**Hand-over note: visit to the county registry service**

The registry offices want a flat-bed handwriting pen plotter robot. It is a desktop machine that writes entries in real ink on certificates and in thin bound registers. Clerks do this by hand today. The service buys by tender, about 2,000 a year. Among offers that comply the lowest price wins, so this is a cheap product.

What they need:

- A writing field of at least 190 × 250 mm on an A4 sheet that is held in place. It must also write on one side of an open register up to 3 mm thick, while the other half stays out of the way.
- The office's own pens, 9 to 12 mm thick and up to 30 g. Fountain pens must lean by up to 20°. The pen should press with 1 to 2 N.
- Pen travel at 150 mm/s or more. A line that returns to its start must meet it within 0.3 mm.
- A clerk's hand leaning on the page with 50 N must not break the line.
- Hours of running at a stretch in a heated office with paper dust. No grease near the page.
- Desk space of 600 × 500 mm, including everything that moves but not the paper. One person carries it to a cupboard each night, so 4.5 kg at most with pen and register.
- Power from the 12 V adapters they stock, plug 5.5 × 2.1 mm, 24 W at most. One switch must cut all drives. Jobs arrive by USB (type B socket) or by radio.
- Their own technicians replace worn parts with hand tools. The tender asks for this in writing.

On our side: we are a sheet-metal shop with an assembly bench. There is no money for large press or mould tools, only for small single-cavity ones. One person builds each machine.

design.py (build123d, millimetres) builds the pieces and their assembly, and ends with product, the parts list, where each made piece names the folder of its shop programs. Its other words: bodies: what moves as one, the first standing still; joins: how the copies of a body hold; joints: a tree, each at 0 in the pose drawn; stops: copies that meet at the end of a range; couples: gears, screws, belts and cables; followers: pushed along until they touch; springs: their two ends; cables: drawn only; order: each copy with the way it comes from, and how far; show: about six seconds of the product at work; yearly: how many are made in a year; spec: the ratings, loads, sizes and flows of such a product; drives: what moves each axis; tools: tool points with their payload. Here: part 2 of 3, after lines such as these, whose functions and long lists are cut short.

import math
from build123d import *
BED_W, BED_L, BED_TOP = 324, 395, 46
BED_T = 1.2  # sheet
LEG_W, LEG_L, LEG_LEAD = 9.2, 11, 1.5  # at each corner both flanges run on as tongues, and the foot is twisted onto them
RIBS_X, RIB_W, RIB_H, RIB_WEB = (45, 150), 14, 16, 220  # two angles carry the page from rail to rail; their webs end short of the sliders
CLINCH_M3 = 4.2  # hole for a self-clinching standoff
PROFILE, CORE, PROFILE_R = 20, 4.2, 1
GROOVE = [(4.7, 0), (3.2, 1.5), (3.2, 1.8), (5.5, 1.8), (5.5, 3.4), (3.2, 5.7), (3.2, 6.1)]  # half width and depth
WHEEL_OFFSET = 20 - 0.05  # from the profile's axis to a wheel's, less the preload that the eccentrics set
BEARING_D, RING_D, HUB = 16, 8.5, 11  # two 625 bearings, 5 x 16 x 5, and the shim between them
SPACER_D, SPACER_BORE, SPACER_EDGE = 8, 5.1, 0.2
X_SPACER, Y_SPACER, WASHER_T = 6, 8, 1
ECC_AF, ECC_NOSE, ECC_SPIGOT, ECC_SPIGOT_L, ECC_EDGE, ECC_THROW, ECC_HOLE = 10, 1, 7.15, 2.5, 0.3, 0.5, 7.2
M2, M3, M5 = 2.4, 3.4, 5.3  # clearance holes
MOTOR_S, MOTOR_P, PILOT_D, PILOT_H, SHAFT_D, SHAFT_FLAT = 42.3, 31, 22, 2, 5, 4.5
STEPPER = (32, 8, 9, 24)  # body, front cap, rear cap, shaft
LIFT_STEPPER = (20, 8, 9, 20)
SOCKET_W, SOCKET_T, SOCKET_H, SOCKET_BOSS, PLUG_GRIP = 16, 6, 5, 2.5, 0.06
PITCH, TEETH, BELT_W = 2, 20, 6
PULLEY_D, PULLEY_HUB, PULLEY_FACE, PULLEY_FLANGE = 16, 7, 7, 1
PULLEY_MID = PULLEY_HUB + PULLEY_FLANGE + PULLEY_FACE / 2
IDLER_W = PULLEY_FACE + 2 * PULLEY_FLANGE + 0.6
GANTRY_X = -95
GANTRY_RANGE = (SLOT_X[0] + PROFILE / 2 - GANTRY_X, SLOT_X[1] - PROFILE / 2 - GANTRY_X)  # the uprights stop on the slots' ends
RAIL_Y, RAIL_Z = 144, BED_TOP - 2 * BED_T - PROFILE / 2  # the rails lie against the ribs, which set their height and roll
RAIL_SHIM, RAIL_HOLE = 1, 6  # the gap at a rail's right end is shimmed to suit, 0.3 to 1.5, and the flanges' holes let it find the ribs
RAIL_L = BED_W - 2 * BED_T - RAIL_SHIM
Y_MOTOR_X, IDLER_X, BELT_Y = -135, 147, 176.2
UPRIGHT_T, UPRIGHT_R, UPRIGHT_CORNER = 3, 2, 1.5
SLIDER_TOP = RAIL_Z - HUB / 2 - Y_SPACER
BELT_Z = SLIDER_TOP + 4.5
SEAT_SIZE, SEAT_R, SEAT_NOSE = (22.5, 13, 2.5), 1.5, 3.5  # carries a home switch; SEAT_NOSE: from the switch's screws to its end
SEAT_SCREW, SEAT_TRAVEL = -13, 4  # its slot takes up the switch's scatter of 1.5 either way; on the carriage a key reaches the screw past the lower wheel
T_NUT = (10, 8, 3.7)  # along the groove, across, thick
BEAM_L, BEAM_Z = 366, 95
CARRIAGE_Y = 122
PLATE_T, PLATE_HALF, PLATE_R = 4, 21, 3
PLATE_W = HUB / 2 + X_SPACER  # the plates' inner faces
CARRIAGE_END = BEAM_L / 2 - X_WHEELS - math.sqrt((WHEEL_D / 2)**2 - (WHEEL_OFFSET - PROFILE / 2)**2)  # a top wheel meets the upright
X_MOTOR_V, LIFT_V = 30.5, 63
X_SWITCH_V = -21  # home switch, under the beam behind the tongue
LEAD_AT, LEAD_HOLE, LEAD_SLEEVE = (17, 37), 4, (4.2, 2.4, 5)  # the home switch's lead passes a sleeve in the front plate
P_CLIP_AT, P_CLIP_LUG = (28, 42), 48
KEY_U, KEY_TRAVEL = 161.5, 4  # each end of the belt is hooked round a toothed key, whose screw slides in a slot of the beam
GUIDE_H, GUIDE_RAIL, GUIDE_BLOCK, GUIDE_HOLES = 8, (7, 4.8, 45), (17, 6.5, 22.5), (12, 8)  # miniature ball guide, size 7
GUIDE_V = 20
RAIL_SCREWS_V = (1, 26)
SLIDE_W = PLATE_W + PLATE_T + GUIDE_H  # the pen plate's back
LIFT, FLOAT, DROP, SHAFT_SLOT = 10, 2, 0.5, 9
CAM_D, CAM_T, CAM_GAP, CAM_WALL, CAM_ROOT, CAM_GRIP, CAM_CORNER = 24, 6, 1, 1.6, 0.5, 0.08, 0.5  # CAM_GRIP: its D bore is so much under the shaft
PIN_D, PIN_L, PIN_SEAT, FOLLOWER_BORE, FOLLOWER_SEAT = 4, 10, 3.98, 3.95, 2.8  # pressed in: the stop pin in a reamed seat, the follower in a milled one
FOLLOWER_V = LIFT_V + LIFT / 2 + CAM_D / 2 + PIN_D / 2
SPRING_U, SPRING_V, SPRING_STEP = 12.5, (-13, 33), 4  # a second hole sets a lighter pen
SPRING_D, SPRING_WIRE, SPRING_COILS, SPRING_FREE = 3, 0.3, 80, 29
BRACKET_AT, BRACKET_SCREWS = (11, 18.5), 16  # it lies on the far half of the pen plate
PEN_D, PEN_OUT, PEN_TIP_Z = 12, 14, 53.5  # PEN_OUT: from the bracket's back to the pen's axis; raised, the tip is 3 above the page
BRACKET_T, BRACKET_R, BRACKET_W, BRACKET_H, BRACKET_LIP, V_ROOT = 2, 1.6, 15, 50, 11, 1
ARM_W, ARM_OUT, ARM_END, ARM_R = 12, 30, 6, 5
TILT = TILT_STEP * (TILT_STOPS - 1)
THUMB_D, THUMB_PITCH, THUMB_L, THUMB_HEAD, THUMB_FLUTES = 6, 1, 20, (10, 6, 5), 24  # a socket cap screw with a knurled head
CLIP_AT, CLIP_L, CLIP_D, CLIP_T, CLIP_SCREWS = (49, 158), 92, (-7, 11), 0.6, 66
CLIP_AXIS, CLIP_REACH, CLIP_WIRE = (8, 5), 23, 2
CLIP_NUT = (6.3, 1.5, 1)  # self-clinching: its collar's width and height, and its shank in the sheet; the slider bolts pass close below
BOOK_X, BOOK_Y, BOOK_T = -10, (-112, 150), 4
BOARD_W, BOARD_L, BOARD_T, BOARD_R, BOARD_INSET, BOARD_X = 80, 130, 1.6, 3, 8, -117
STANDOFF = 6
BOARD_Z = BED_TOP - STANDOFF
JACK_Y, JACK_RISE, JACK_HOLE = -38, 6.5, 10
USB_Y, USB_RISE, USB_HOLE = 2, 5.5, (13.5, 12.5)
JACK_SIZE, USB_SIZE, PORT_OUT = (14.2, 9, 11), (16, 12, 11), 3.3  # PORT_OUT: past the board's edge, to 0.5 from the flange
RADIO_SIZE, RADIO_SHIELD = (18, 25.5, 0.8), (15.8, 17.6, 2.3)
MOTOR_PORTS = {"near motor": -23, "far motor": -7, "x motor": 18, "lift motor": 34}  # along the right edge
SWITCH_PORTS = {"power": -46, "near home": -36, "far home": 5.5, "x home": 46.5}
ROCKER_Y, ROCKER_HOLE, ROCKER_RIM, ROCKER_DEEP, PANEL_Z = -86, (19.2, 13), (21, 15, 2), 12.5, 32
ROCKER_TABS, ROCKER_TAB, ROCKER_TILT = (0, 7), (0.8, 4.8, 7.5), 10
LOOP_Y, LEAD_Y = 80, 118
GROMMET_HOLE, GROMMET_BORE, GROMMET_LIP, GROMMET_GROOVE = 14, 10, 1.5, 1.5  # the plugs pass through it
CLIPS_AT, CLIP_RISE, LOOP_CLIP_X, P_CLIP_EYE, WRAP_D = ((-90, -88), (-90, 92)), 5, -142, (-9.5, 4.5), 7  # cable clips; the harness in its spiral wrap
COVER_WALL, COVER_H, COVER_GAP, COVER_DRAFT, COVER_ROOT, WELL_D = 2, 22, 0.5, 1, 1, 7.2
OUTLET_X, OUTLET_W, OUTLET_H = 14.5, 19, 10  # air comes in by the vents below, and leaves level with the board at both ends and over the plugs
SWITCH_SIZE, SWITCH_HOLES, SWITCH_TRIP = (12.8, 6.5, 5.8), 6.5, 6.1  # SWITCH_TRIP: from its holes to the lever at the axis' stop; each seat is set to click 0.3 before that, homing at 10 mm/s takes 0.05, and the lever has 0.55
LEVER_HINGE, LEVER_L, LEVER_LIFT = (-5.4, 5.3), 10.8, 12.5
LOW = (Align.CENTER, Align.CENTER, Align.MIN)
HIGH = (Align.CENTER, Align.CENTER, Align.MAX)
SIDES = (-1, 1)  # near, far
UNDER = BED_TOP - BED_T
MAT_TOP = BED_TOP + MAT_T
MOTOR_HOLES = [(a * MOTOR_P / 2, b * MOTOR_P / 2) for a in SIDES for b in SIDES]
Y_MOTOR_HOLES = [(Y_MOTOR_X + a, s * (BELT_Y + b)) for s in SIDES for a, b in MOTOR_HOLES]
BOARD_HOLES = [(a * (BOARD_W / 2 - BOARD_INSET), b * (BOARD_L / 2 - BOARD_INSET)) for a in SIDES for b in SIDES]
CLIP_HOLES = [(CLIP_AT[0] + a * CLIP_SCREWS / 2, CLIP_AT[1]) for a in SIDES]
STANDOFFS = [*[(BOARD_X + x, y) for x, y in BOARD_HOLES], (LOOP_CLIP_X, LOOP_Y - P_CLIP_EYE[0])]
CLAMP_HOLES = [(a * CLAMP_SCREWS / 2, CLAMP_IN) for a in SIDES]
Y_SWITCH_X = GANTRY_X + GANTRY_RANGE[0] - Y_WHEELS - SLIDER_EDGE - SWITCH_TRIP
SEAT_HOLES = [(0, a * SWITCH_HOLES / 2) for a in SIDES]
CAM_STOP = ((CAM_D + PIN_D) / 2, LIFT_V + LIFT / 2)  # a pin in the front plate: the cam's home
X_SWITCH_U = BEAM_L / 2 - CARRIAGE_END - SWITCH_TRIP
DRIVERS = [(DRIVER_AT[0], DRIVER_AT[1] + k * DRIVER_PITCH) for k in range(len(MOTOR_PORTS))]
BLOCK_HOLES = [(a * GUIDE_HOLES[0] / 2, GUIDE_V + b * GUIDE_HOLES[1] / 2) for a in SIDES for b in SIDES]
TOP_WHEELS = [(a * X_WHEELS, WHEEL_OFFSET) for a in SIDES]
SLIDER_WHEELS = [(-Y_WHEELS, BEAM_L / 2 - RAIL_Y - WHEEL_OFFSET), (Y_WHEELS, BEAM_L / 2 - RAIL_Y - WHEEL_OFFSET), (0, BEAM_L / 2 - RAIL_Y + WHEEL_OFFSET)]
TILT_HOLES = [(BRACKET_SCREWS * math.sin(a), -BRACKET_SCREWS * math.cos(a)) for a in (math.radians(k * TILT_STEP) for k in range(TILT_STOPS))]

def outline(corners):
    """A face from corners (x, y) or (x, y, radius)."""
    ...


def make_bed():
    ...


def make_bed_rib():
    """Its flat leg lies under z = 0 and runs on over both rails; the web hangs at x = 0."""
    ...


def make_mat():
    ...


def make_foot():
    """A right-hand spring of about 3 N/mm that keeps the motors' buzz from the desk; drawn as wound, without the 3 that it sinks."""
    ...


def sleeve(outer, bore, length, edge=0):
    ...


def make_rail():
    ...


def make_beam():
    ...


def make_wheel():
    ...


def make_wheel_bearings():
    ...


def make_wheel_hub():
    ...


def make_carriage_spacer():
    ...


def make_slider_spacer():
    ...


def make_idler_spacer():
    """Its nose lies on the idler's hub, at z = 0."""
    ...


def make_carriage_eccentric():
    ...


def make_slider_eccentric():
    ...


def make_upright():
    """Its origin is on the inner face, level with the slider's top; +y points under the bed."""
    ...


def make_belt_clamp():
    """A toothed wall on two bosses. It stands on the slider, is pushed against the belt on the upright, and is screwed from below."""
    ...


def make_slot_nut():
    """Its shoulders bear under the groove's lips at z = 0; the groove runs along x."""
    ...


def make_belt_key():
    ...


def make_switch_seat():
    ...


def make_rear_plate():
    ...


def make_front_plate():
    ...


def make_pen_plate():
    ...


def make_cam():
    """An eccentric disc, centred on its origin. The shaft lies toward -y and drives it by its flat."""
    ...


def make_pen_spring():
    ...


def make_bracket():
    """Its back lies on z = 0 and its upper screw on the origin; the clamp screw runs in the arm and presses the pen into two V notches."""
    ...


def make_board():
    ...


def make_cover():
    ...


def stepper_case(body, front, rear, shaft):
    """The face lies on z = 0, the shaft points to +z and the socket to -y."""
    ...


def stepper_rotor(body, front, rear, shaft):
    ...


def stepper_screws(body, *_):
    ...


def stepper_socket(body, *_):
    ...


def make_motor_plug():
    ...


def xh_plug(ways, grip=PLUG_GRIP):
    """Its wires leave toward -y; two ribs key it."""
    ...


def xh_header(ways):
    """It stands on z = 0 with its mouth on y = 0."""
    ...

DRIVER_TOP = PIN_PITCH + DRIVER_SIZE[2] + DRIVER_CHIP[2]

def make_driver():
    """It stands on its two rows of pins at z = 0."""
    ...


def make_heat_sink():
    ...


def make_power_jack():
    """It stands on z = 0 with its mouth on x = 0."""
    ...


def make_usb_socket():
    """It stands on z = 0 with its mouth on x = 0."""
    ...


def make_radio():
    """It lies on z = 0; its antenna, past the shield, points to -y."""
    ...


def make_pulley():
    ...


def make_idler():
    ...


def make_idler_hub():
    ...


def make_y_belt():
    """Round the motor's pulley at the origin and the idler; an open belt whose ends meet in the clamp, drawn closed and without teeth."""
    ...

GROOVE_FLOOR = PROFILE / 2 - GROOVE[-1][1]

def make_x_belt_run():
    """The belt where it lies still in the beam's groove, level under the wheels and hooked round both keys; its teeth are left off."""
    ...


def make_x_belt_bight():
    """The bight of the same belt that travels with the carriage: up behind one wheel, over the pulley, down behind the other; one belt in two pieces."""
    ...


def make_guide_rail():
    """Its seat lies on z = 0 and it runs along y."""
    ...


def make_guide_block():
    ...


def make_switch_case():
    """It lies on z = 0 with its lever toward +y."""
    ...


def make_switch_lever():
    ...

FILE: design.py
def make_rocker_housing():
    long, wide = ROCKER_HOLE
    with BuildPart() as housing:
        with BuildSketch():
            RectangleRounded(*ROCKER_RIM[:2], 1)
        extrude(amount=ROCKER_RIM[2])
        Box(long - 0.3, wide - 0.3, ROCKER_DEEP, align=HIGH)
        with BuildSketch(Plane.XZ):  # snap wedges
            Polygon((long / 2 - 0.2, -BED_T), (long / 2 + 0.5, -BED_T - 0.1), (long / 2 - 0.2, -7), align=None)
            mirror(about=Plane.YZ)
        extrude(amount=1.8, both=True)
        Box(long - 2.3, wide - 1.7, 8, mode=Mode.SUBTRACT)
        with Locations(Location((0, 0, ROCKER_RIM[2] / 2), (90, 0, 0))):
            Cylinder(0.65, wide - 0.8, mode=Mode.SUBTRACT)
        with Locations(*[(x, 0, -ROCKER_DEEP) for x in ROCKER_TABS]):
            Box(*ROCKER_TAB, align=HIGH)
    return housing.part


def make_rocker():
    long, wide = ROCKER_HOLE
    r = long / 2 - 1.3
    with BuildPart() as rocker:
        with BuildSketch(Plane.XZ):
            Circle(r)
            Polygon((0, 1.5), (r, 3), (r, -2), (-r, -2), (-r, 3), align=None, mode=Mode.INTERSECT)
        extrude(amount=wide / 2 - 1, both=True)
        Cylinder(0.6, wide - 0.9, rotation=(90, 0, 0))
    return rocker.part


def make_grommet():
    with BuildPart() as grommet:
        with Locations((0, 0, GROMMET_LIP / 2), (0, 0, -GROMMET_GROOVE - GROMMET_LIP / 2)):
            Cylinder(GROMMET_HOLE / 2 + GROMMET_LIP, GROMMET_LIP)
        fillet(grommet.edges().filter_by(GeomType.CIRCLE), 0.6)
        Cylinder(GROMMET_HOLE / 2, GROMMET_GROOVE, align=HIGH)
        Hole(GROMMET_BORE / 2)
    return grommet.part


def make_cable_clip():
    """Stuck on at z = 0; the cable runs along y."""
    with BuildPart() as clip:
        Box(14, 12, 1.2, align=LOW)
        with BuildSketch(Plane.XZ):
            with Locations((0, CLIP_RISE)):
                Circle(4.3)
                Circle(3.2, mode=Mode.SUBTRACT)
                Rectangle(2.5, 5, align=(Align.CENTER, Align.MIN), mode=Mode.SUBTRACT)
        extrude(amount=3, both=True)
    return clip.part


def make_p_clip():
    """Screwed down on the origin; the cable runs along y."""
    with BuildPart() as clip:
        with BuildSketch(Plane.XZ):
            with Locations(P_CLIP_EYE):
                Circle(WRAP_D / 2 + 1)
                Rectangle(4 - P_CLIP_EYE[0], P_CLIP_EYE[1], align=(Align.MIN, Align.MAX))
            with Locations((-5, 2)):
                Rectangle(9, P_CLIP_EYE[1], align=(Align.MIN, Align.MIN), mode=Mode.SUBTRACT)
            with Locations(P_CLIP_EYE):
                Circle(WRAP_D / 2, mode=Mode.SUBTRACT)
        extrude(amount=4, both=True)
        Hole(M3 / 2)
    return clip.part


def make_clip_base():
    """It stands on z = 0 with its screws on the x axis; the barrel holds its spring."""
    with BuildPart() as base:
        with BuildSketch():
            with Locations((0, sum(CLIP_D) / 2)):
                RectangleRounded(CLIP_L, CLIP_D[1] - CLIP_D[0], 2)
        extrude(amount=CLIP_T)
        with BuildSketch(Plane.YZ):
            with Locations(CLIP_AXIS):
                Circle(3)
                Rectangle(3, CLIP_AXIS[1], align=(Align.MIN, Align.MAX))
                Circle(CLIP_WIRE / 2 + 0.05, mode=Mode.SUBTRACT)
        extrude(amount=CLIP_L / 2 - 4, both=True)
        with GridLocations(CLIP_SCREWS, 0, 2, 1):
            Hole(M3 / 2)
    return base.part


BAIL_HALF = CLIP_L / 2 - 1


def make_clip_bail():
    """It turns about x; the hump is for a finger."""
    with BuildPart() as bail:
        with BuildLine() as path:
            half = [(BAIL_HALF - 10, 0, 0), (BAIL_HALF, 0, 0), (BAIL_HALF, -CLIP_REACH, 0), (14, -CLIP_REACH, 0), (4, -CLIP_REACH, 4)]
            FilletPolyline(*half, *[(-x, y, z) for x, y, z in half[::-1]], radius=2.5)
        with BuildSketch(Plane(path.wire() @ 0, z_dir=path.wire() % 0)):
            Circle(CLIP_WIRE / 2)
        sweep(path=path.wire())
    return bail.part


def make_clip_cap():
    with BuildPart() as cap:
        with BuildSketch(Plane.XY.offset(-CLIP_WIRE / 2)):
            with Locations((-BAIL_HALF, -CLIP_REACH)):
                add(outline([(-2.5, -2.5, 2), (13, -2.5, 0.8), (13, 2.5, 0.8), (2.5, 2.5, 1), (2.5, 6.5, 0.8), (-2.5, 6.5, 0.8)]))
        extrude(amount=3.6)
        fillet(cap.edges().group_by(Axis.Z)[-1], 0.7)
        add(make_clip_bail(), mode=Mode.SUBTRACT)
    return cap.part


PEN_GRIP, PEN_RING, PEN_CAP, PEN_L, PEN_CAP_D = 18, 51, 89, 153, 13.6  # from the tip


def make_pen_body():
    r, cap = PEN_D / 2, PEN_CAP_D / 2
    with BuildPart() as pen:
        with BuildSketch(Plane.XZ):
            add(outline([(0, PEN_GRIP), (r - 0.3, PEN_GRIP, 0.6), (r - 0.7, PEN_GRIP + 4), (r, PEN_GRIP + 8), (r, PEN_RING), (r - 1, PEN_RING), (r - 1, PEN_RING + 1.6), (r, PEN_RING + 1.6),
                         (r, PEN_CAP), (cap, PEN_CAP, 0.4), (cap - 0.3, PEN_L, 0.6), (5, PEN_L), (5, PEN_L - 1), (0, PEN_L - 1)]))
        revolve(axis=Axis.Z)
        with BuildSketch(Plane.XZ.offset(r)):  # the ink window
            with Locations((0, PEN_RING + 17)):
                SlotOverall(13, 3.6, rotation=90)
        extrude(amount=-1.5, mode=Mode.SUBTRACT)
        add(make_pen_clip(), mode=Mode.SUBTRACT)
    return pen.part


def make_pen_tip():
    with BuildPart() as tip:
        with BuildSketch(Plane.XZ):
            add(outline([(0, 0), (0.4, 0), (1, 3.5), (4, 12, 15), (4.8, PEN_GRIP), (0, PEN_GRIP)]))
        revolve(axis=Axis.Z)
    return tip.part


def make_pen_ring():
    return sleeve(PEN_D, PEN_D - 2, 1.6)


def make_pen_button():
    with BuildPart() as button:
        Cylinder(5, 1.5, align=LOW)
        chamfer(button.edges().group_by(Axis.Z)[-1], 0.4)
    return button.part


def make_pen_clip():
    out, top, low = -PEN_CAP_D / 2 - 1.2, PEN_L - 6, PEN_CAP + 8
    with BuildPart() as clip:
        with BuildLine() as path:
            half = [(4, -3, top), (4, out, top), (5.5, out, low + 12), (5.5, out, low)]
            FilletPolyline(*half, *[(-x, y, z) for x, y, z in half[::-1]], radius=3.5)
        with BuildSketch(Plane(path.wire() @ 0, z_dir=path.wire() % 0)):
            Circle(0.65)
        sweep(path=path.wire())
    return clip.part


SPINE_X, PAGE_TOP = BED_W / 2 + 4, MAT_TOP + BOOK_T


def leaves(section):
    with BuildPart() as half:
        with BuildSketch(Plane.XZ):
            add(outline(section))
        extrude(amount=(BOOK_Y[1] - BOOK_Y[0]) / 2, both=True)
    return half.part


def make_notebook_left():
    """It lies on the mat, with the spine just past the bed's edge."""
    return leaves([(BOOK_X, MAT_TOP), (SPINE_X - 3.5, MAT_TOP, 1), (SPINE_X - 1, 39), (SPINE_X + 2, 43.5), (SPINE_X - 3, PAGE_TOP, 9), (BOOK_X + 1.5, PAGE_TOP)])


def make_notebook_right():
    """It hangs from the spine down to the desk."""
    return leaves([(SPINE_X + 2, 43.5), (SPINE_X - 1, 39), (SPINE_X + 28, 36, 90), (SPINE_X + 80, 33, 150), (SPINE_X + 168, 0), (SPINE_X + 173, 11), (SPINE_X + 95, 41, 200), (SPINE_X + 20, 50, 45)])


# ======== Fasteners: the face that bears is on z = 0, and shanks point to -z

def shank(d, length):
    with BuildPart() as body:
        Cylinder(d / 2, length, align=HIGH)
        chamfer(body.edges().group_by(Axis.Z)[0], 0.12 * d)
    return body.part


def screw(d, length, head, high, key, kind="button"):
    """kind: "button" or "cap" with a hexagon socket, "pan" or "sunk" with a cross recess."""
    r = head / 2
    top = 0 if kind == "sunk" else high
    with BuildPart() as part:
        with BuildSketch(Plane.XZ):
            with BuildLine():
                if kind == "sunk":
                    Polyline((0, 0), (r, 0), (d / 2, -high), (0, -high), close=True)
                elif kind == "cap":
                    Polyline((0, 0), (r, 0), (r, 0.9 * high), (r - 0.1 * high, high), (0, high), close=True)
                else:
                    Polyline((0.4 * r, high), (0, high), (0, 0), (r, 0), (r, 0.2 * high))
                    RadiusArc((0.4 * r, high), (r, 0.2 * high), 1.2 * r)
            make_face()
        revolve(axis=Axis.Z)
        add(shank(d, length))
        with BuildSketch(Plane.XY.offset(top)):
            if kind in ("button", "cap"):
                RegularPolygon(key / 2, 6, major_radius=False)
            else:
                Rectangle(key, key / 5)
                Rectangle(key / 5, key)
        extrude(amount=-0.6 * high, mode=Mode.SUBTRACT)
    return part.part


def make_thumbscrew():
    with BuildPart() as part:
        add(screw(THUMB_D, THUMB_L, *THUMB_HEAD, "cap"))
        with PolarLocations(THUMB_HEAD[0] / 2, THUMB_FLUTES):
            Box(0.35, 0.35, THUMB_HEAD[1], rotation=(0, 0, 45), align=LOW, mode=Mode.SUBTRACT)
    return part.part


def tapping_screw(d, length, head, high):
    with BuildPart() as part:
        add(screw(d, length - 0.6 * d, head, high, d, "pan"))
        with Locations((0, 0, -length)):
            Cone(0.1 * d, d / 2, 0.8 * d, align=LOW)
    return part.part


def make_set_screw(d, length):
    with BuildPart() as part:
        add(shank(d, length))
        with BuildSketch():
            RegularPolygon(d / 4, 6, major_radius=False)
        extrude(amount=-d / 2, mode=Mode.SUBTRACT)
    return part.part


def nut(d, flats, high, collar=0):
    with BuildPart() as part:
        with BuildSketch():
            RegularPolygon(flats / 2, 6, major_radius=False)
        extrude(amount=high)
        if collar:
            with Locations((0, 0, high)):
                Cone(flats / 2 - 0.25, flats / 2 - 0.8, collar, align=LOW)
        Hole(d / 2)
    return part.part


def make_clip_nut():
    """Pressed in from below: its collar bears under the sheet at z = 0."""
    wide, high, grip = CLIP_NUT
    with BuildPart() as part:
        Cylinder(wide / 2, high, align=HIGH)
        Cylinder(CLINCH_M3 / 2, grip, align=LOW)
        Hole(1.5)
    return part.part


def pin(d, length):
    with BuildPart() as part:
        Cylinder(d / 2, length, align=LOW)
        chamfer(part.edges().filter_by(GeomType.CIRCLE), 0.1 * d)
    return part.part


# ======== Places

FLIP = Rot(180, 0, 0)
CARRIAGE = Pos(GANTRY_X, CARRIAGE_Y, BEAM_Z) * Location(Plane.YZ)  # u, v, w
HOLDER = CARRIAGE * Pos(*BRACKET_AT, SLIDE_W + PLATE_T)
BRACKET_SEATS = [HOLDER * Pos(*hole, BRACKET_T) for hole in ((0, 0), TILT_HOLES[0])]
THUMB_SEAT = HOLDER * Pos(0, -BRACKET_SCREWS / 2)
PEN = Pos(HOLDER.position.X + PEN_OUT, HOLDER.position.Y, PEN_TIP_Z) * Rot(0, 0, 25)
FEET = [Pos(a * (BED_W - LEG_W) / 2, b * (BED_L - LEG_W) / 2) * Rot(0, 0, math.degrees(math.atan2(b, a)) - 90) for a in SIDES for b in SIDES]
RAIL_ENDS = [Pos(a * BED_W / 2, s * RAIL_Y, RAIL_Z) * Rot(0, 90 * a, 0) for s in SIDES for a in SIDES]
UPRIGHTS = [Pos(GANTRY_X, s * BEAM_L / 2, SLIDER_TOP) * Rot(0, 0, 90 + 90 * s) for s in SIDES]
Y_MOTORS = [Pos(Y_MOTOR_X, s * BELT_Y, BED_TOP) * Rot(0, 0, 90 + 90 * s) * FLIP for s in SIDES]
X_MOTOR = CARRIAGE * Pos(0, X_MOTOR_V, -PLATE_W - PLATE_T) * Rot(0, 0, 180)
LIFT_MOTOR = CARRIAGE * Pos(0, LIFT_V, PLATE_W) * Rot(0, 0, 90)
LIFT_SHAFT = CARRIAGE * Pos(0, LIFT_V, PLATE_W)
LIFT_ROTOR = LIFT_SHAFT * Rot(0, 0, -90)
STEPPERS = [*Y_MOTORS, X_MOTOR]
ROTORS = [Y_MOTORS[0], Y_MOTORS[1] * Rot(0, 0, -90), X_MOTOR]
PULLEYS = [*[m * Pos(0, 0, BED_TOP - BELT_Z - PULLEY_MID) for m in ROTORS[:2]], X_MOTOR * Pos(0, 0, PLATE_W + PLATE_T - PULLEY_MID)]
PLUGS = [m * Pos(0, -MOTOR_S / 2 - 1, SOCKET_BOSS + SOCKET_T / 2 - size[0]) for m, size in [*[(m, STEPPER) for m in STEPPERS], (LIFT_MOTOR, LIFT_STEPPER)]]
IDLERS = [Pos(IDLER_X, s * BELT_Y, BELT_Z) for s in SIDES]
SLIDER_BOLTS = [u * Pos(*at) for u in UPRIGHTS for at in SLIDER_WHEELS]  # on the sliders' top
CARRIAGE_BOLTS = [CARRIAGE * Pos(*at) for at in [*TOP_WHEELS, (0, -WHEEL_OFFSET)]]  # in the beam's middle plane
WHEELS = [*[b * Pos(0, 0, Y_SPACER + HUB / 2) for b in SLIDER_BOLTS], *CARRIAGE_BOLTS]
WASHERS = [*[b * Pos(0, 0, -UPRIGHT_T) * FLIP for b in SLIDER_BOLTS], *[b * Pos(0, 0, PLATE_W + PLATE_T) for b in CARRIAGE_BOLTS]]
BEAM_ENDS = [Pos(GANTRY_X, s * (BEAM_L / 2 + UPRIGHT_T), BEAM_Z) * Rot(-90 * s, 0, 0) for s in SIDES]
BELT_KEYS = [Pos(GANTRY_X, s * KEY_U, BEAM_Z + GROOVE_FLOOR) * Rot(0, 0, 90 * s) for s in SIDES]
SEATS = [*[Pos(Y_SWITCH_X, s * RAIL_Y, RAIL_Z - PROFILE / 2 - SEAT_SIZE[2]) for s in SIDES], CARRIAGE * Pos(X_SWITCH_U, X_SWITCH_V, PLATE_W - SEAT_SIZE[2])]
SLOT_NUTS = [seat * Pos(SEAT_SCREW, 0, SEAT_SIZE[2] + GROOVE[2][1]) * FLIP for seat in SEATS[:2]]
BOARD = Pos(BOARD_X, 0, BOARD_Z) * FLIP
MODULES = [BOARD * Pos(x, -y, BOARD_T) for x, y in DRIVERS]
POWER_JACK, USB_SOCKET = (BOARD * Pos(-BOARD_W / 2 - PORT_OUT, -y, BOARD_T) for y in (JACK_Y, USB_Y))
RADIO = BOARD * Pos(-OUTLET_X, (RADIO_SIZE[1] - BOARD_L) / 2 + 0.5, BOARD_T)  # its antenna at the board's far end
SWITCHES = [seat * Rot(0, 0, 90) * FLIP for seat in SEATS]
ROCKER = Pos(-BED_W / 2, ROCKER_Y, PANEL_Z) * Location(Plane.YZ) * FLIP
ROCKER_PIVOT = ROCKER * Pos(0, 0, ROCKER_RIM[2] / 2)
P_CLIPS = [CARRIAGE * Pos(*P_CLIP_AT, -PLATE_W - PLATE_T) * Rot(0, 180, 0), Pos(*STANDOFFS[-1], BOARD_Z) * Rot(0, 0, 90) * FLIP]
CABLE_CLIPS = [Pos(x, y, UNDER) * Rot(0, 0, 90) * FLIP for x, y in CLIPS_AT]
MOTOR_HEADERS, SWITCH_HEADERS = ([BOARD * Pos(BOARD_W / 2, -y, BOARD_T) * Rot(0, 0, 90) for y in ports.values()] for ports in (MOTOR_PORTS, SWITCH_PORTS))
CLIP = Pos(*CLIP_AT, MAT_TOP)
BAIL = CLIP * Pos(0, *CLIP_AXIS)
SPRING_W = SLIDE_W - GUIDE_H / 2
CAM_W = PLATE_T + CAM_GAP

if __name__ == "__main__":
    m3x6, m3x8, m3x10 = (screw(3, length, 5.7, 1.65, 2) for length in (6, 8, 10))
    m2x8, m2_nut = screw(2, 8, 3.8, 2, 1.5, "cap"), nut(2, 4, 1.6)
    m5x30, lock_nut, washer, set_screw = screw(5, 30, 9.5, 2.75, 3), nut(5, 8, 4.7, 1.5), sleeve(10, 5.3, WASHER_T), make_set_screw(3, 5)

    def copies(piece, places):
        return [place * piece for place in places]

    assembly = Compound(children=[
        Location() * make_bed(),  # Bed-1
        Pos(0, 0, BED_TOP) * make_mat(),  # Mat-1
        *copies(make_bed_rib(), [Pos(x, 0, UNDER) for x in RIBS_X]),  # Bed rib
        *copies(make_foot(), FEET),  # Foot
        CLIP * make_clip_base(),  # Paper clip base-1
        BAIL * make_clip_bail(),  # Paper clip bail-1
        BAIL * make_clip_cap(),  # Paper clip cap-1
        *copies(make_clip_nut(), [Pos(x, y, UNDER) for x, y in CLIP_HOLES]),  # Paper clip nut
        *copies(screw(3, 4, 5.7, 1.65, 2), [Pos(x, y, MAT_TOP + CLIP_T) for x, y in CLIP_HOLES]),  # Paper clip screw
        Pos(0, sum(BOOK_Y) / 2, 0) * make_notebook_left(),  # Notebook left half-1
        Pos(0, sum(BOOK_Y) / 2, 0) * make_notebook_right(),  # Notebook right half-1
        *copies(make_rail(), [Pos(-RAIL_SHIM / 2, s * RAIL_Y, RAIL_Z) * Rot(0, 90, 0) for s in SIDES]),  # Y rail
        *copies(sleeve(10, 5.1, RAIL_SHIM), [e * Pos(0, 0, -BED_T - RAIL_SHIM) for e in RAIL_ENDS[1::2]]),  # Rail shim
        *copies(screw(5, 12, 11.5, 3, 5, "pan"), RAIL_ENDS),  # Rail screw, thread lock
        *copies(stepper_case(*STEPPER), STEPPERS),  # Stepper case
        *copies(stepper_rotor(*STEPPER), ROTORS),  # Stepper rotor
        *copies(stepper_screws(*STEPPER), STEPPERS),  # Stepper case screws
        *copies(stepper_socket(*STEPPER), STEPPERS),  # Stepper socket
        LIFT_MOTOR * stepper_case(*LIFT_STEPPER),  # Lift stepper case-1
        LIFT_ROTOR * stepper_rotor(*LIFT_STEPPER),  # Lift stepper rotor-1
        LIFT_MOTOR * stepper_screws(*LIFT_STEPPER),  # Lift stepper case screws-1
        LIFT_MOTOR * stepper_socket(*LIFT_STEPPER),  # Lift stepper socket-1
        *copies(make_motor_plug(), PLUGS),  # Motor plug
        *copies(screw(3, 5, 5.7, 1.65, 2), [Pos(x, y, UNDER) * FLIP for x, y in Y_MOTOR_HOLES]),  # Y motor screw, thread lock
        *copies(m3x8, [m * Pos(x, y, PLATE_T) for m in (X_MOTOR, LIFT_MOTOR) for x, y in MOTOR_HOLES]),  # Carriage motor screw, thread lock
        *copies(make_pulley(), PULLEYS),  # Pulley
        *copies(set_screw, [p * Pos(0, 0, PULLEY_HUB / 2) * turn * Pos(0, 0, seat + 5) for p in PULLEYS for turn, seat in ((Rot(90, 0, 0), SHAFT_FLAT - SHAFT_D / 2), (Rot(0, 90, 0), SHAFT_D / 2))]),  # Pulley set screw, thread lock
        *copies(make_idler(), IDLERS),  # Idler
        *copies(make_idler_hub(), IDLERS),  # Idler hub
        *copies(make_idler_spacer(), [i * Pos(0, 0, IDLER_W / 2) for i in IDLERS]),  # Idler spacer
        *copies(screw(5, 35, 11.5, 3, 5, "pan"), [i * Pos(0, 0, BED_TOP - BELT_Z) for i in IDLERS]),  # Idler screw
        *copies(lock_nut, [i * Pos(0, 0, -IDLER_W / 2) * FLIP for i in IDLERS]),  # Idler nut
        *copies(make_y_belt(), [Pos(Y_MOTOR_X, s * BELT_Y, BELT_Z) for s in SIDES]),  # Y belt
        *copies(make_upright(), UPRIGHTS),  # Upright
        *copies(make_belt_clamp(), UPRIGHTS),  # Y belt clamp
        *copies(tapping_screw(2.9, 9.5, 5.5, 2.4), [u * Pos(x, y, -UPRIGHT_T) * FLIP for u in UPRIGHTS for x, y in CLAMP_HOLES]),  # Belt clamp screw
        *copies(make_wheel(), WHEELS),  # V wheel
        *copies(make_wheel_bearings(), WHEELS),  # V wheel bearings
        *copies(make_wheel_hub(), WHEELS),  # V wheel hub
        *copies(make_slider_spacer(), SLIDER_BOLTS[0:2] + SLIDER_BOLTS[3:5]),  # Slider spacer
        *copies(make_slider_eccentric(), [b * Pos(-ECC_THROW, 0) for b in SLIDER_BOLTS[2::3]]),  # Slider eccentric
        *copies(m5x30, [*[b * Pos(0, 0, Y_SPACER + HUB) for b in SLIDER_BOLTS], CARRIAGE_BOLTS[2] * Pos(0, 0, -HUB / 2) * FLIP]),  # Wheel bolt
        *copies(washer, WASHERS),  # Wheel washer
        *copies(lock_nut, [w * Pos(0, 0, WASHER_T) * Rot(0, 0, 30) for w in WASHERS]),  # Wheel nut
        Pos(GANTRY_X, 0, BEAM_Z) * Rot(90, 0, 0) * make_beam(),  # Beam-1
        *copies(sleeve(16, 5.3, 1), BEAM_ENDS),  # Beam washer
        *copies(screw(5, 16, 9.5, 3.7, 4.5, "pan"), [e * Pos(0, 0, 1) for e in BEAM_ENDS]),  # Beam screw, thread lock
        Pos(0, -CARRIAGE_Y) * CARRIAGE * make_x_belt_run(),  # X belt run-1
        CARRIAGE * make_x_belt_bight(),  # X belt bight-1
        *copies(make_slot_nut(), SLOT_NUTS),  # Slot nut
        *copies(make_belt_key(), BELT_KEYS),  # X belt key
        *copies(m3x10, [k * Pos(0, 0, -2 * GROOVE_FLOOR) * FLIP for k in BELT_KEYS]),  # Belt key screw, thread lock
        CARRIAGE * Pos(0, 0, -PLATE_W - PLATE_T) * make_rear_plate(),  # Rear plate-1
        CARRIAGE * Pos(0, 0, PLATE_W) * make_front_plate(),  # Front plate-1
        *copies(make_carriage_spacer(), [b * Pos(0, 0, w) for b in CARRIAGE_BOLTS[:2] for w in (-PLATE_W, HUB / 2)]),  # Carriage spacer
        CARRIAGE_BOLTS[2] * Pos(-ECC_THROW, 0, PLATE_W) * FLIP * make_carriage_eccentric(),  # Carriage eccentric-1
        *copies(screw(5, 40, 9.5, 2.75, 3), [b * Pos(0, 0, -PLATE_W - PLATE_T) * FLIP for b in CARRIAGE_BOLTS[:2]]),  # Through bolt
        CARRIAGE * Pos(0, GUIDE_V, SLIDE_W) * Rot(0, 180, 0) * make_guide_block(),  # Lift guide block-1
        CARRIAGE * Pos(0, GUIDE_V, SLIDE_W) * Rot(0, 180, 0) * make_guide_rail(),  # Lift guide rail-1
        *copies(screw(2, 6, 3.8, 2, 1.5, "cap"), [CARRIAGE * Pos(u, v, PLATE_W) * FLIP for u, v in BLOCK_HOLES]),  # Block screw, thread lock
        *copies(screw(3, 8, 5.6, 1.3, 3, "sunk"), [CARRIAGE * Pos(0, v, SLIDE_W + PLATE_T - 0.1) for v in RAIL_SCREWS_V]),  # Guide rail screw, thread lock
        LIFT_SHAFT * Pos(0, LIFT / 2, CAM_W) * make_cam(),  # Lift cam-1
        CARRIAGE * Pos(*CAM_STOP, PLATE_W) * pin(PIN_D, PIN_L),  # Stop pin-1
        CARRIAGE * Pos(0, 0, SLIDE_W) * make_pen_plate(),  # Pen plate-1
        CARRIAGE * Pos(0, FOLLOWER_V, SLIDE_W + FOLLOWER_SEAT - PIN_L) * pin(PIN_D, PIN_L),  # Follower pin-1
        CARRIAGE * Pos(SPRING_U, SPRING_V[0] + 1, SPRING_W) * Rot(-90, 0, 0) * make_pen_spring(),  # Pen spring-1
        *copies(m2x8, [CARRIAGE * Pos(SPRING_U, SPRING_V[0], SPRING_W + SPRING_D / 2), CARRIAGE * Pos(SPRING_U, SPRING_V[1], SPRING_W - SPRING_D / 2) * FLIP]),  # Spring screw
        *copies(m2_nut, [CARRIAGE * Pos(SPRING_U, SPRING_V[0], PLATE_W + PLATE_T), CARRIAGE * Pos(SPRING_U, SPRING_V[1], SLIDE_W) * FLIP]),  # Spring screw nut
        HOLDER * make_bracket(),  # Pen bracket-1
        *copies(m3x6, BRACKET_SEATS),  # Bracket screw
        THUMB_SEAT * Pos(0, 0, PEN_OUT + PEN_D / 2 + THUMB_L) * make_thumbscrew(),  # Thumbscrew-1
        PEN * make_pen_body(),  # Pen body-1
        PEN * make_pen_tip(),  # Pen tip-1
        PEN * Pos(0, 0, PEN_RING) * make_pen_ring(),  # Pen ring-1
        PEN * Pos(0, 0, PEN_L - 1) * make_pen_button(),  # Pen button-1
        PEN * make_pen_clip(),  # Pen clip-1
        *copies(make_switch_case(), SWITCHES),  # Home switch case
        *copies(make_switch_lever(), SWITCHES),  # Home switch lever
        *copies(make_switch_seat(), SEATS),  # Switch seat
        *copies(m3x8, [seat * Pos(SEAT_SCREW, 0) * FLIP for seat in SEATS[:2]]),  # Y seat screw, thread lock
        SEATS[2] * Pos(SEAT_SCREW, 0) * FLIP * m3x6,  # X seat screw, thread lock-1
        *copies(m2x8, [seat * Pos(x, y, -SWITCH_SIZE[2]) * FLIP for seat in SEATS for x, y in SEAT_HOLES]),  # Switch screw
        *copies(sleeve(CLINCH_M3, 3, STANDOFF), [Pos(x, y, BED_TOP) * FLIP for x, y in STANDOFFS]),  # Standoff
        BOARD * make_board(),  # Control board-1
        *copies(make_driver(), MODULES),  # Driver module
        *copies(make_heat_sink(), [m * Pos(0, 0, DRIVER_TOP) for m in MODULES]),  # Driver heat sink
        POWER_JACK * make_power_jack(),  # Power jack-1
        USB_SOCKET * make_usb_socket(),  # USB socket-1
        RADIO * make_radio(),  # Radio module-1
        *copies(xh_header(4), MOTOR_HEADERS),  # Four-way header
        *copies(xh_header(2), SWITCH_HEADERS),  # Two-way header
        *copies(xh_plug(4), MOTOR_HEADERS),  # Four-way plug
        *copies(xh_plug(2), SWITCH_HEADERS),  # Two-way plug
        BOARD * make_cover(),  # Board cover-1
        *copies(m3x8, [BOARD * Pos(x, y, BOARD_T + COVER_WALL) for x, y in BOARD_HOLES]),  # Cover screw
        ROCKER * make_rocker_housing(),  # Power switch housing-1
        ROCKER_PIVOT * Rot(0, ROCKER_TILT, 0) * make_rocker(),  # Power switch rocker-1
        *copies(make_grommet(), [*[Pos(Y_MOTOR_X, s * LEAD_Y, BED_TOP) for s in SIDES], Pos(-BED_W / 2, LOOP_Y, PANEL_Z) * Rot(0, -90, 0)]),  # Grommet
        CARRIAGE * Pos(*LEAD_AT, PLATE_W + (PLATE_T - LEAD_SLEEVE[2]) / 2) * sleeve(*LEAD_SLEEVE),  # Lead sleeve-1
        *copies(make_cable_clip(), CABLE_CLIPS),  # Cable clip
        *copies(make_p_clip(), P_CLIPS),  # Harness clip
        *copies(m3x6, [c * Pos(0, 0, 2) for c in P_CLIPS]),  # Harness clip screw
    ])


# ======== The product

def each(piece, *numbers):
    return [f"{piece}-{n}" for n in numbers]


def made(folder, material, finish, **more):
    return {"folder": folder, "material": material, "finish": finish, **more}


def bought(name, finish, material="steel", grams=None, **more):
    return {"bought": name, "finish": finish, "material": material, **({"grams": grams} if grams else {}), **more}


def thread(d, start, end, male=False):
    return {"male": male, "d": d, "pitch": {2: 0.4, 3: 0.5, 5: 0.8, 6: 1}[d], "from": list(start), "to": list(end)}


def at(place, *point):
    """A point of a placed piece, in the product."""
    return list((place * Pos(*point)).position) if point else list(place.position)


def way(place, *direction):
    return list((place * Pos(*direction)).position - place.position)


def put(copies, direction, travel=30):
    return {"put": [copies] if isinstance(copies, str) else copies, "from": list(direction), "travel": travel}


X, Y, Z = Vector(1, 0, 0), Vector(0, 1, 0), Vector(0, 0, 1)
ENDS, WAYS, FOUR = ("near", "far"), ("Four-way", "Two-way"), (1, 2, 3, 4)
ZINC, BLACK, ANODISED = "zinc steel", "#1c1d1f paint", "black anodised"
MOTOR = "NEMA 17 stepper motor, 42 x 32, 1.8 deg, 1.2 A, 0.22 N m, D shaft 5, six-way socket"
LIFT_MOTOR_NAME = "NEMA 17 stepper motor, 42 x 20, 1.8 deg, 1 A, 0.14 N m, D shaft 5, six-way socket"
GUIDE = f"profile rail and carriage miniature 7, {GUIDE_RAIL[2]} long, rail tapped M3 to order, holes 25 apart, 0.98 kN"
X_BELT = "timing belt GT2, 2 mm pitch, 6 wide, glass cords, open, 424 long"
NOTEBOOK = "notebook, 175 x 262, lying open"
IDLER = "GT2 idler pulley, 20 teeth, 6 mm belt, on two ball bearings, bore 5"
WHEEL = "V wheel for V-slot profile, POM, 24 x 10.2, on two 625 bearings with a shim, bore 5"
SWITCH = "hinge-lever home switch 12.8 x 5.8, D2F type, solder terminals, 1 A"
POWER_SWITCH = "snap-in rocker power switch KCD1, on-off, for a 19.2 x 13 hole, 6 A"
PAPER_CLIP = "low-profile wire clipboard clip, 92 long, with its own torsion spring"
ROLLERBALL = "rollerball pen, 12 across, cap posted"
MOTOR_THREADS = [thread(3, (x, y, 0), (x, y, -4.5)) for x, y in MOTOR_HOLES]

PIECES = {
    "Bed": made("bed", "steel DC01", BLACK),
    "Bed rib": made("bed_rib", "steel DC01", BLACK),
    "Mat": made("mat", "PET", "#222326 plastic"),
    "Foot": made("foot", "spring steel", "nickel", flexible=True),
    "Y rail": made("y_rail", "aluminium 6063-T6", ANODISED),
    "Beam": made("beam", "aluminium 6063-T6", ANODISED),
    "Upright": made("upright", "steel DC01", BLACK),
    "Y belt clamp": made("y_belt_clamp", "PA6-GF30", "black plastic"),
    "X belt key": made("x_belt_key", "sintered steel", "blackened steel"),
    "Switch seat": made("switch_seat", "steel DC01", "blackened steel"),
    "Idler spacer": made("idler_spacer", "aluminium 6061-T6", "aluminium"),
    "Rear plate": made("rear_plate", "aluminium 6061-T6", ANODISED),
    "Front plate": made("front_plate", "aluminium 6061-T6", ANODISED),
    "Pen plate": made("pen_plate", "aluminium 6061-T6", ANODISED),
    "Lift cam": made("lift_cam", "acetal (POM)", "black plastic"),
    "Pen spring": made("pen_spring", "stainless steel 304", "stainless steel"),
    "Pen bracket": made("pen_bracket", "structural steel S355", "nickel"),
    "Control board": made("control_board", "FR4", "green plastic"),
    "Board cover": made("board_cover", "ABS", "black plastic"),
    "Stepper case": bought(MOTOR, "#26272a paint", "laminated steel", 160, threads=MOTOR_THREADS),
    "Stepper rotor": bought(MOTOR, "ground steel", "steel", 42),
    "Stepper case screws": bought(MOTOR, ZINC, "steel", 1.3),
    "Stepper socket": bought(MOTOR, "white plastic", "PA6", 0.5),
    "Lift stepper case": bought(LIFT_MOTOR_NAME, "#26272a paint", "laminated steel", 100, threads=MOTOR_THREADS),
    "Lift stepper rotor": bought(LIFT_MOTOR_NAME, "ground steel", "steel", 22),

    "Lift stepper case screws": bought(LIFT_MOTOR_NAME, ZINC, "steel", 1.3),
    "Lift stepper socket": bought(LIFT_MOTOR_NAME, "white plastic", "PA6", 0.5),
    "Motor plug": bought("keyed crimp plug JST PHR-6, 2 mm pitch, 2 A", "white plastic", "PA6", 0.3),
    "Driver module": bought("stepper driver module A4988, 15.2 x 20.3, 16 pins, 35 V 2 A", "green plastic", "FR4", 2.5),
    "Driver heat sink": bought("heat sink 9 x 9 x 7, aluminium, with thermal tape", "aluminium", "aluminium 6063", 0.85),
    "Power jack": bought("side-entry board jack for DC plug 5.5 x 2.1, 12 V 3 A", "black plastic", "PBT", 1.5),
    "USB socket": bought("side-entry board socket USB type B, 16 x 12 x 11", "nickel", "steel", 3),
    "Radio module": bought("radio module ESP32-WROOM-32E, 18 x 25.5 x 3.1, 2.4 GHz", "green plastic", "FR4", 2.5),
    "Four-way header": bought("side-entry board header JST S4B-XH-A, 2.5 mm pitch, 3 A", "white plastic", "PA6", 0.6),
    "Two-way header": bought("side-entry board header JST S2B-XH-A, 2.5 mm pitch, 3 A", "white plastic", "PA6", 0.35),
    "Four-way plug": bought("keyed crimp plug JST XHP-4, 2.5 mm pitch, 3 A", "white plastic", "PA6", 0.35),
    "Two-way plug": bought("keyed crimp plug JST XHP-2, 2.5 mm pitch, 3 A", "white plastic", "PA6", 0.2),
    "Pulley": bought("timing pulley GT2, 20 teeth, 6 mm belt, bore 5", "aluminium", "aluminium 6061", 6,
                     threads=[thread(3, (0, -SHAFT_D / 2, PULLEY_HUB / 2), (0, -PULLEY_D / 2, PULLEY_HUB / 2)), thread(3, (SHAFT_D / 2, 0, PULLEY_HUB / 2), (PULLEY_D / 2, 0, PULLEY_HUB / 2))]),
    "Idler": bought(IDLER, "aluminium", "aluminium 6061", 3),
    "Idler hub": bought(IDLER, "ground steel", "bearing steel", 1.5),
    "Y belt": bought("timing belt GT2, 2 mm pitch, 6 wide, glass cords, open, 604 long", "black rubber", "rubber", 4.5, flexible=True),
    "X belt run": bought(X_BELT, "black rubber", "rubber", 2.5, flexible=True),
    "X belt bight": bought(X_BELT, "black rubber", "rubber", 0.5, flexible=True),
    "V wheel": bought(WHEEL, "black plastic", "acetal (POM)", 3),
    "V wheel bearings": bought(WHEEL, "ground steel", "bearing steel", 7),
    "V wheel hub": bought(WHEEL, "ground steel", "bearing steel", 3),
    "Slider spacer": bought(f"aluminium round spacer M5 x {Y_SPACER}, plain, outside {SPACER_D}", "aluminium", "aluminium 6061", 0.65),
    "Carriage spacer": bought(f"aluminium round spacer M5 x {X_SPACER}, plain, outside {SPACER_D}", "aluminium", "aluminium 6061", 0.5),
    "Slider eccentric": bought(f"eccentric spacer for V wheels, bore 5, {Y_SPACER} high, for a {ECC_HOLE} hole", "blackened steel", "steel", 4.3),
    "Carriage eccentric": bought(f"eccentric spacer for V wheels, bore 5, {X_SPACER} high, for a {ECC_HOLE} hole", "blackened steel", "steel", 3.3),
    "Slot nut": bought("T-slot nut for 20 profile, slot 6, M3, slide-in, steel", ZINC, "mild steel", 2.3, threads=[thread(3, (0, 0, 0.8), (0, 0, -T_NUT[2]))]),
    "Rail shim": bought(f"shim ring 5 x 10 x {RAIL_SHIM}, steel, DIN 988", "steel", "steel", 0.46),
    "Lift guide rail": bought(GUIDE, "ground steel", "bearing steel", 11, threads=[thread(3, (0, v - GUIDE_V, 0), (0, v - GUIDE_V, GUIDE_RAIL[1])) for v in RAIL_SCREWS_V]),
    "Lift guide block": bought(GUIDE, "blackened steel", "bearing steel", 10, threads=[thread(2, (u, v - GUIDE_V, GUIDE_H), (u, v - GUIDE_V, GUIDE_H - 2.5)) for u, v in BLOCK_HOLES]),
    "Follower pin": {"bought": f"ISO2338 {PIN_D}x{PIN_L}", "finish": "blackened steel"},
    "Stop pin": {"bought": f"ISO2338 {PIN_D}x{PIN_L}", "finish": "blackened steel"},
    "Bracket screw": {"bought": "ISO7380 M3x6", "finish": "nickel"},
    "Thumbscrew": {"bought": f"ISO4762 M{THUMB_D}x{THUMB_L}", "finish": "nickel"},
    "Home switch case": bought(SWITCH, "black plastic", "PBT", 0.5),
    "Home switch lever": bought(SWITCH, "stainless steel", "stainless steel 301", 0.1),
    "Power switch housing": bought(POWER_SWITCH, "black plastic", "PA6", 3),
    "Power switch rocker": bought(POWER_SWITCH, "red plastic", "PA6", 1),
    "Grommet": bought("rubber grommet for a 14 mm hole, 14 x 10, 1.5 mm panel", "black rubber", "rubber", 0.7, flexible=True),
    "Lead sleeve": bought("silicone cable sleeve, 2.4 x 4.2, 5 long", "black rubber", "silicone", 0.06),
    "Cable clip": bought("self-adhesive nylon cable clip, 6 mm", "black plastic", "PA6", 0.5),
    "Harness clip": bought(f"nylon P-clip {WRAP_D} mm, 8 wide, M3, black", "black plastic", "PA6", 0.4),
    "Paper clip base": bought(PAPER_CLIP, "nickel", "steel", 17),
    "Paper clip bail": bought(PAPER_CLIP, "nickel", "steel", 4),
    "Paper clip cap": bought(PAPER_CLIP, "black plastic", "PVC", 0.4),
    "Paper clip nut": bought("self-clinching nut M3, 1.5 high, for sheet from 1 mm", ZINC, "steel", 0.34, threads=[thread(3, (0, 0, CLIP_NUT[2]), (0, 0, -CLIP_NUT[1]))]),
    "Paper clip screw": {"bought": "ISO7380 M3x4", "finish": "nickel"},
    "Standoff": {"bought": f"STANDOFF M3x{STANDOFF}"},
    "Switch screw": {"bought": "ISO4762 M2x8", "finish": "blackened steel"},
    "Y seat screw, thread lock": {"bought": "ISO7380 M3x8"},
    "X seat screw, thread lock": {"bought": "ISO7380 M3x6", "finish": "blackened steel"},
    "Belt key screw, thread lock": {"bought": "ISO7380 M3x10", "finish": "blackened steel"},
    "Rail screw, thread lock": bought("truss head screw M5 x 12, cross recess", ZINC, "steel", 3, threads=[thread(5, (0, 0, 0), (0, 0, -12), True)]),
    "Idler screw": bought("truss head screw M5 x 35, cross recess", ZINC, "steel", 6, threads=[thread(5, (0, 0, 0), (0, 0, -35), True)]),
    "Idler nut": {"bought": "ISO7040 M5"},
    "Y motor screw, thread lock": {"bought": "ISO7380 M3x5"},
    "Carriage motor screw, thread lock": {"bought": "ISO7380 M3x8", "finish": "blackened steel"},
    "Pulley set screw, thread lock": {"bought": "ISO4026 M3x5"},
    "Belt clamp screw": {"bought": "TAPPING 2.9x9.5"},
    "Wheel bolt": {"bought": "ISO7380 M5x30", "finish": ZINC},
    "Through bolt": {"bought": "ISO7380 M5x40", "finish": ZINC},
    "Wheel nut": {"bought": "ISO7040 M5", "finish": ZINC},
    "Wheel washer": {"bought": "ISO7089 M5", "finish": ZINC},
    "Beam washer": bought("large washer M5, 16 x 1", ZINC, "steel", 1.4),
    "Beam screw, thread lock": {"bought": "ISO7045 M5x16", "finish": ZINC},
    "Block screw, thread lock": {"bought": "ISO4762 M2x6", "finish": "blackened steel"},
    "Guide rail screw, thread lock": bought("countersunk screw ISO 7046 M3 x 8, cross recess", ZINC, "steel", 0.4, threads=[thread(3, (0, 0, -1.3), (0, 0, -8), True)]),
    "Spring screw": {"bought": "ISO4762 M2x8", "finish": "blackened steel"},
    "Spring screw nut": {"bought": "ISO4032 M2", "finish": "blackened steel"},
    "Cover screw": {"bought": "ISO7380 M3x8"},
    "Harness clip screw": {"bought": "ISO7380 M3x6", "finish": "blackened steel"},
    "Pen body": bought(ROLLERBALL, "#f7c600 plastic", "ABS", 13, prop=True),
    "Pen tip": bought(ROLLERBALL, "#2a2a2c plastic", "ABS", 2, prop=True),
    "Pen ring": bought(ROLLERBALL, "nickel", "brass", 0.4, prop=True),
    "Pen button": bought(ROLLERBALL, "black plastic", "ABS", 0.2, prop=True),
    "Pen clip": bought(ROLLERBALL, "nickel", "steel", 1.4, prop=True),
    "Notebook left half": bought(NOTEBOOK, "#f1eee0 paper", "paper", 70, prop=True),
    "Notebook right half": bought(NOTEBOOK, "#f1eee0 paper", "paper", 110, prop=True),
}

PEN_PARTS = ["Pen body-1", "Pen tip-1", "Pen ring-1", "Pen button-1", "Pen clip-1"]
MOTOR_PARTS = [[f"{name} {part}-{n}" for part in ("case", "case screws", "socket", "rotor")] for name, n in (("Stepper", 1), ("Stepper", 2), ("Stepper", 3), ("Lift stepper", 1))]
PULLEY_BODIES = ("near pulley", "far pulley", "x pulley")
BRACKET_SCREW_BODIES = ("upper bracket screw", "lower bracket screw")

BODIES = {
    "bed": ["Bed-1"],
    "gantry": ["Beam-1", "X belt run-1", *[c for name in ("Upright", "Y belt clamp", "Slider eccentric", "Beam washer", "Beam screw, thread lock", "X belt key", "Belt key screw, thread lock") for c in each(name, 1, 2)],
               *each("Belt clamp screw", *FOUR), *each("Slider spacer", *FOUR), *[c for n in range(1, 7) for c in (f"V wheel hub-{n}", f"Wheel bolt-{n}", f"Wheel washer-{n}", f"Wheel nut-{n}")]],
    "carriage": ["Front plate-1", "Rear plate-1", "X belt bight-1", *MOTOR_PARTS[2][:3], *MOTOR_PARTS[3][:3], *each("Motor plug", 3, 4), *each("Carriage motor screw, thread lock", *range(1, 9)),
                 *[c for n in (7, 8, 9) for c in (f"V wheel hub-{n}", f"Wheel nut-{n}", f"Wheel washer-{n}")], *each("Carriage spacer", *FOUR), "Carriage eccentric-1", "Wheel bolt-7", *each("Through bolt", 1, 2),
                 "Lift guide block-1", *each("Block screw, thread lock", *FOUR), "Spring screw-1", "Spring screw nut-1", "Pen spring-1", "Stop pin-1",
                 "Switch seat-3", "X seat screw, thread lock-1", "Home switch case-3", *each("Switch screw", 5, 6), "Lead sleeve-1", "Harness clip-1", "Harness clip screw-1"],
    "cam": ["Lift stepper rotor-1", "Lift cam-1"],
    "pen slide": ["Pen plate-1", "Lift guide rail-1", *each("Guide rail screw, thread lock", 1, 2), "Follower pin-1", "Spring screw-2", "Spring screw nut-2"],
    "pen holder": ["Pen bracket-1"],
    **{name: [f"Bracket screw-{n}"] for n, name in enumerate(BRACKET_SCREW_BODIES, 1)},
    "pen": PEN_PARTS,
    "thumbscrew": ["Thumbscrew-1"],
    "bail": ["Paper clip bail-1", "Paper clip cap-1"],
    "rocker": ["Power switch rocker-1"],
    **{name: [f"Stepper rotor-{n}", f"Pulley-{n}", *each("Pulley set screw, thread lock", 2 * n - 1, 2 * n)] for n, name in enumerate(PULLEY_BODIES, 1)},
    **{f"{end} idler": [f"Idler-{n}"] for n, end in enumerate(ENDS, 1)},
    **{f"wheel {n}": [f"V wheel-{n}", f"V wheel bearings-{n}"] for n in range(1, 10)},
    **{f"home lever {n}": [f"Home switch lever-{n}"] for n in (1, 2, 3)},
}


def joint(name, kind, on, place, axis=(0, 0, 1), moves=None, **more):
    return {"name": name, "type": kind, "on": on, "moves": moves or name, "at": at(place), "axis": way(place, *axis), **more}


JOINTS = [
    joint("y axis", "slide", "bed", Pos(GANTRY_X, 0, RAIL_Z), (1, 0, 0), "gantry", range=list(GANTRY_RANGE)),
    joint("x axis", "slide", "gantry", CARRIAGE, (1, 0, 0), "carriage", range=[-CARRIAGE_END - CARRIAGE_Y, CARRIAGE_END - CARRIAGE_Y]),
    joint("lift cam", "hinge", "carriage", LIFT_SHAFT, (0, 0, 1), "cam", range=[0, 180]),  # it finds its home by stepping against the stop pin
    joint("pen lift", "slide", "carriage", CARRIAGE * Pos(0, GUIDE_V, SLIDE_W), (0, 1, 0), "pen slide", range=[-LIFT - DROP, FLOAT]),
    joint("thumbscrew", "screw", "pen holder", THUMB_SEAT * Pos(0, 0, ARM_OUT), pitch=THUMB_PITCH, range=[0, 360 * (ARM_OUT - PEN_OUT - PEN_D / 2) / THUMB_PITCH], comes_out=True),  # on a thinner pen, down to 8 across, it also screws in further
    joint("pen", "slide", "pen holder", PEN * Pos(0, 0, PEN_RING), range=[MAT_TOP - PEN_TIP_Z, 35], comes_out=True, after={"thumbscrew": 90}, holds_by=["Thumbscrew-1", "Pen body-1"]),
    *[joint(name, "screw", "pen slide", place, pitch=0.5, range=[0, 360 * (PLATE_T + 0.1) / 0.5], comes_out=True) for name, place in zip(BRACKET_SCREW_BODIES, BRACKET_SEATS)],  # the key reaches them once the pen is out
    joint("tilt", "hinge", "pen slide", HOLDER, (0, 0, -1), "pen holder", range=[0, TILT], after=dict.fromkeys(BRACKET_SCREW_BODIES, 180),
          holds_by=["Bracket screw-2", "Pen bracket-1"]),  # with both screws eased it ratchets from hole to hole; in use they are tight, and the bracket is fast on the pen plate
    joint("bail", "hinge", "bed", BAIL, (-1, 0, 0), range=[0, 60], holds_by=["Paper clip base-1", "Paper clip bail-1"]),  # its own spring presses it on the book, or without a book down on the mat
    joint("rocker", "hinge", "bed", ROCKER_PIVOT, (0, -1, 0), range=[0, 2 * ROCKER_TILT], holds_by=["Power switch housing-1", "Power switch rocker-1"]),
    *[joint(name, "hinge", on, place) for name, on, place in zip(PULLEY_BODIES, ("bed", "bed", "carriage"), PULLEYS)],
    *[joint(f"{end} idler", "hinge", "bed", place) for end, place in zip(ENDS, IDLERS)],
    *[joint(f"wheel {n}", "hinge", "gantry" if n < 7 else "carriage", place) for n, place in enumerate(WHEELS, 1)],
    *[joint(f"home lever {n}", "hinge", "bed" if n < 3 else "carriage", place * Pos(*LEVER_HINGE, SWITCH_SIZE[2] / 2), (0, 0, -1), range=[0, 10.5]) for n, place in enumerate(SWITCHES, 1)],
]

TURN_PER_MM = 360 / (PITCH * TEETH)
COUPLES = [
    *[{"follows": f"{end} pulley", "drive": "y axis", "ratio": (2 * n - 3) * TURN_PER_MM, "between": [f"Pulley-{n}", f"Y belt clamp-{n}"], "belt": f"Y belt-{n}"} for n, end in enumerate(ENDS, 1)],
    *[{"follows": f"{end} idler", "drive": f"{end} pulley", "between": [f"Idler-{n}", f"Pulley-{n}"], "belt": f"Y belt-{n}"} for n, end in enumerate(ENDS, 1)],
    {"follows": "x pulley", "drive": "x axis", "ratio": TURN_PER_MM, "between": ["Pulley-3", "X belt run-1"], "belt": "X belt bight-1"},  # the belt passes over the pulley, which turns against the top wheels
    *[{"follows": f"wheel {n}", "drive": "y axis" if n < 7 else "x axis", "between": [f"V wheel-{n}", f"Y rail-{(n + 2) // 3}" if n < 7 else "Beam-1"], "friction": True} for n in range(1, 10)],
]


def wheel(n):
    return [f"{part}-{n}" for part in ("V wheel", "V wheel bearings", "V wheel hub")]


def slider_group(n):
    wheels = range(3 * n - 2, 3 * n + 1)
    return {"group": f"slider {n}", "steps": [
        {"put": [f"Upright-{n}"]}, put([*each("Slider spacer", 2 * n - 1, 2 * n), f"Slider eccentric-{n}"], Z), *[put(wheel(k), Z) for k in wheels],
        put(each("Wheel bolt", *wheels), Z, 40), put(each("Wheel washer", *wheels), -Z), put(each("Wheel nut", *wheels), -Z), put(f"Y rail-{n}", X, RAIL_L),
        put(f"Slot nut-{n}", -X), put(f"Switch seat-{n}", -Z), put(f"Y seat screw, thread lock-{n}", -Z),
        put([f"Home switch case-{n}", f"Home switch lever-{n}"], -Z), put(each("Switch screw", 2 * n - 1, 2 * n), -Z)]}


ORDER = [
    slider_group(1), slider_group(2),
    {"group": "rear", "steps": [
        {"put": ["Rear plate-1"]}, put(MOTOR_PARTS[2], -X), put(each("Carriage motor screw, thread lock", *FOUR), X), put("Pulley-3", X),
        put("Pulley set screw, thread lock-5", Z), put("Pulley set screw, thread lock-6", -Y), put("Harness clip-1", -X), put("Harness clip screw-1", -X), put(each("Through bolt", 1, 2), -X, 45),
        put(each("Carriage spacer", 1, 3), X, 45), put(wheel(7), X, 45), put(wheel(8), X, 45), put(each("Carriage spacer", 2, 4), X)]},
    {"group": "slide", "steps": [
        {"put": ["Pen plate-1"]}, put("Follower pin-1", -X), put("Spring screw nut-2", -X), put("Pen spring-1", -X), put("Spring screw-2", -X)]},
    {"group": "front", "steps": [
        {"put": ["Front plate-1"]}, put("Stop pin-1", X), put("Lead sleeve-1", X), put(MOTOR_PARTS[3], -X), put(each("Carriage motor screw, thread lock", 5, 6, 7, 8), X), put("Lift cam-1", X),
        put(["Lift guide block-1", "Lift guide rail-1"], X), put(each("Block screw, thread lock", *FOUR), -X),
        put("Switch seat-3", -X), put("X seat screw, thread lock-1", -X), put(["Home switch case-3", "Home switch lever-3"], -X), put(each("Switch screw", 5, 6), -X),
        put("Carriage eccentric-1", -X), put(wheel(9), -X), put("Wheel bolt-7", -X, 40), put("Wheel washer-9", X), put("Wheel nut-9", X), put("Spring screw nut-1", X)]},
    {"group": "beam", "steps": [
        {"put": ["@rear"]}, put("@front", X, 60), put(each("Wheel washer", 7, 8), X), put(each("Wheel nut", 7, 8), X), put("@slide", X), put(each("Guide rail screw, thread lock", 1, 2), X), put("Spring screw-1", X),
        put("Pen bracket-1", X), *[{"put": [f"Bracket screw-{n}"], "path": [[12, 0, 0], [0, -25, 0]]} for n in (1, 2)], put("Thumbscrew-1", X), put("Beam-1", -Y, BEAM_L),
        *[put(f"X belt key-{n}", s * Y) for n, s in enumerate(SIDES, 1)], {"put": ["X belt run-1", "X belt bight-1"], "in_place": "threaded"},
        put(each("Belt key screw, thread lock", 1, 2), -Z)]},  # the second screw is pulled outward with 20 N by its head, and tightened; so too in service
    {"put": ["Bed-1"]},
    put(each("Bed rib", 1, 2), -Z), put(each("Standoff", *FOUR, 5), Z), put(each("Paper clip nut", 1, 2), -Z), put("Mat-1", Z),
    put(["Paper clip base-1", "Paper clip bail-1", "Paper clip cap-1"], Z), put(each("Paper clip screw", 1, 2), Z),
    put(each("Grommet", 1, 2), Z), put("Grommet-3", -X), put(["Power switch housing-1", "Power switch rocker-1"], -X), put(each("Cable clip", 1, 2), -Z),
    put("Harness clip-2", -Z), put("Harness clip screw-2", -Z),
    put(MOTOR_PARTS[0], Z), put(MOTOR_PARTS[1], Z), put(each("Y motor screw, thread lock", *range(1, 9)), -Z), put(each("Pulley", 1, 2), -Z),
    *[put(f"Pulley set screw, thread lock-{2 * n + k + 1}", way(p, *d), 8) for n, p in enumerate(PULLEYS[:2]) for k, d in enumerate(((0, -1, 0), (1, 0, 0)))],
    put(each("Idler screw", 1, 2), Z, 40), put(each("Idler spacer", 1, 2), -Z, 40), *[put([f"Idler-{n}", f"Idler hub-{n}"], -Z) for n in (1, 2)], put(each("Idler nut", 1, 2), -Z),
    put("@slider 1", -Z, 100), put("@slider 2", -Z, 100), put(each("Rail screw, thread lock", 1, 3), -X), put(each("Rail shim", 1, 2), -Z), put(each("Rail screw, thread lock", 2, 4), X),
    {"put": each("Y belt", 1, 2), "in_place": "threaded"},
    *[{"put": [f"Y belt clamp-{n}"], "path": [[0, -s, 0], [40, 0, 0], [0, 0, -30]]} for n, s in enumerate(SIDES, 1)], put(each("Belt clamp screw", *FOUR), -Z),
    {"group": "board", "steps": [{"put": ["Control board-1"]}, put([f"{ways} header-{n}" for ways in WAYS for n in FOUR], -Z, 10),
                                 put(["Power jack-1", "USB socket-1", "Radio module-1"], -Z, 10),
                                 put(each("Driver module", *FOUR), -Z, 10), put(each("Driver heat sink", *FOUR), -Z, 10)]},
    put("@board", -Z), put("Board cover-1", -Z), put(each("Cover screw", *FOUR), -Z), put([f"{ways} plug-{n}" for ways in WAYS for n in FOUR], X, 10),
    put(each("Foot", *FOUR), -Z),
    put("@beam", Z, 60), *[put(f"{name}-{n}", s * Y) for n, s in enumerate(SIDES, 1) for name in ("Beam washer", "Beam screw, thread lock")],  # a flat clamp across beam and upright, both 20 wide, sets the beam's roll
    *[put(f"Motor plug-{n}", way(p, 0, -1, 0), 10) for n, p in enumerate(PLUGS, 1)],
    {"put": ["Notebook left half-1", "Notebook right half-1"], "path": [[0, -20, 0], [0, 0, 200]]}, put(PEN_PARTS, Z, 120),
]

MOTOR_LEAD, SWITCH_LEAD, POWER_WIRE = 2.8, 2, 1.5  # 4 x AWG 26, 2 x AWG 28, AWG 22
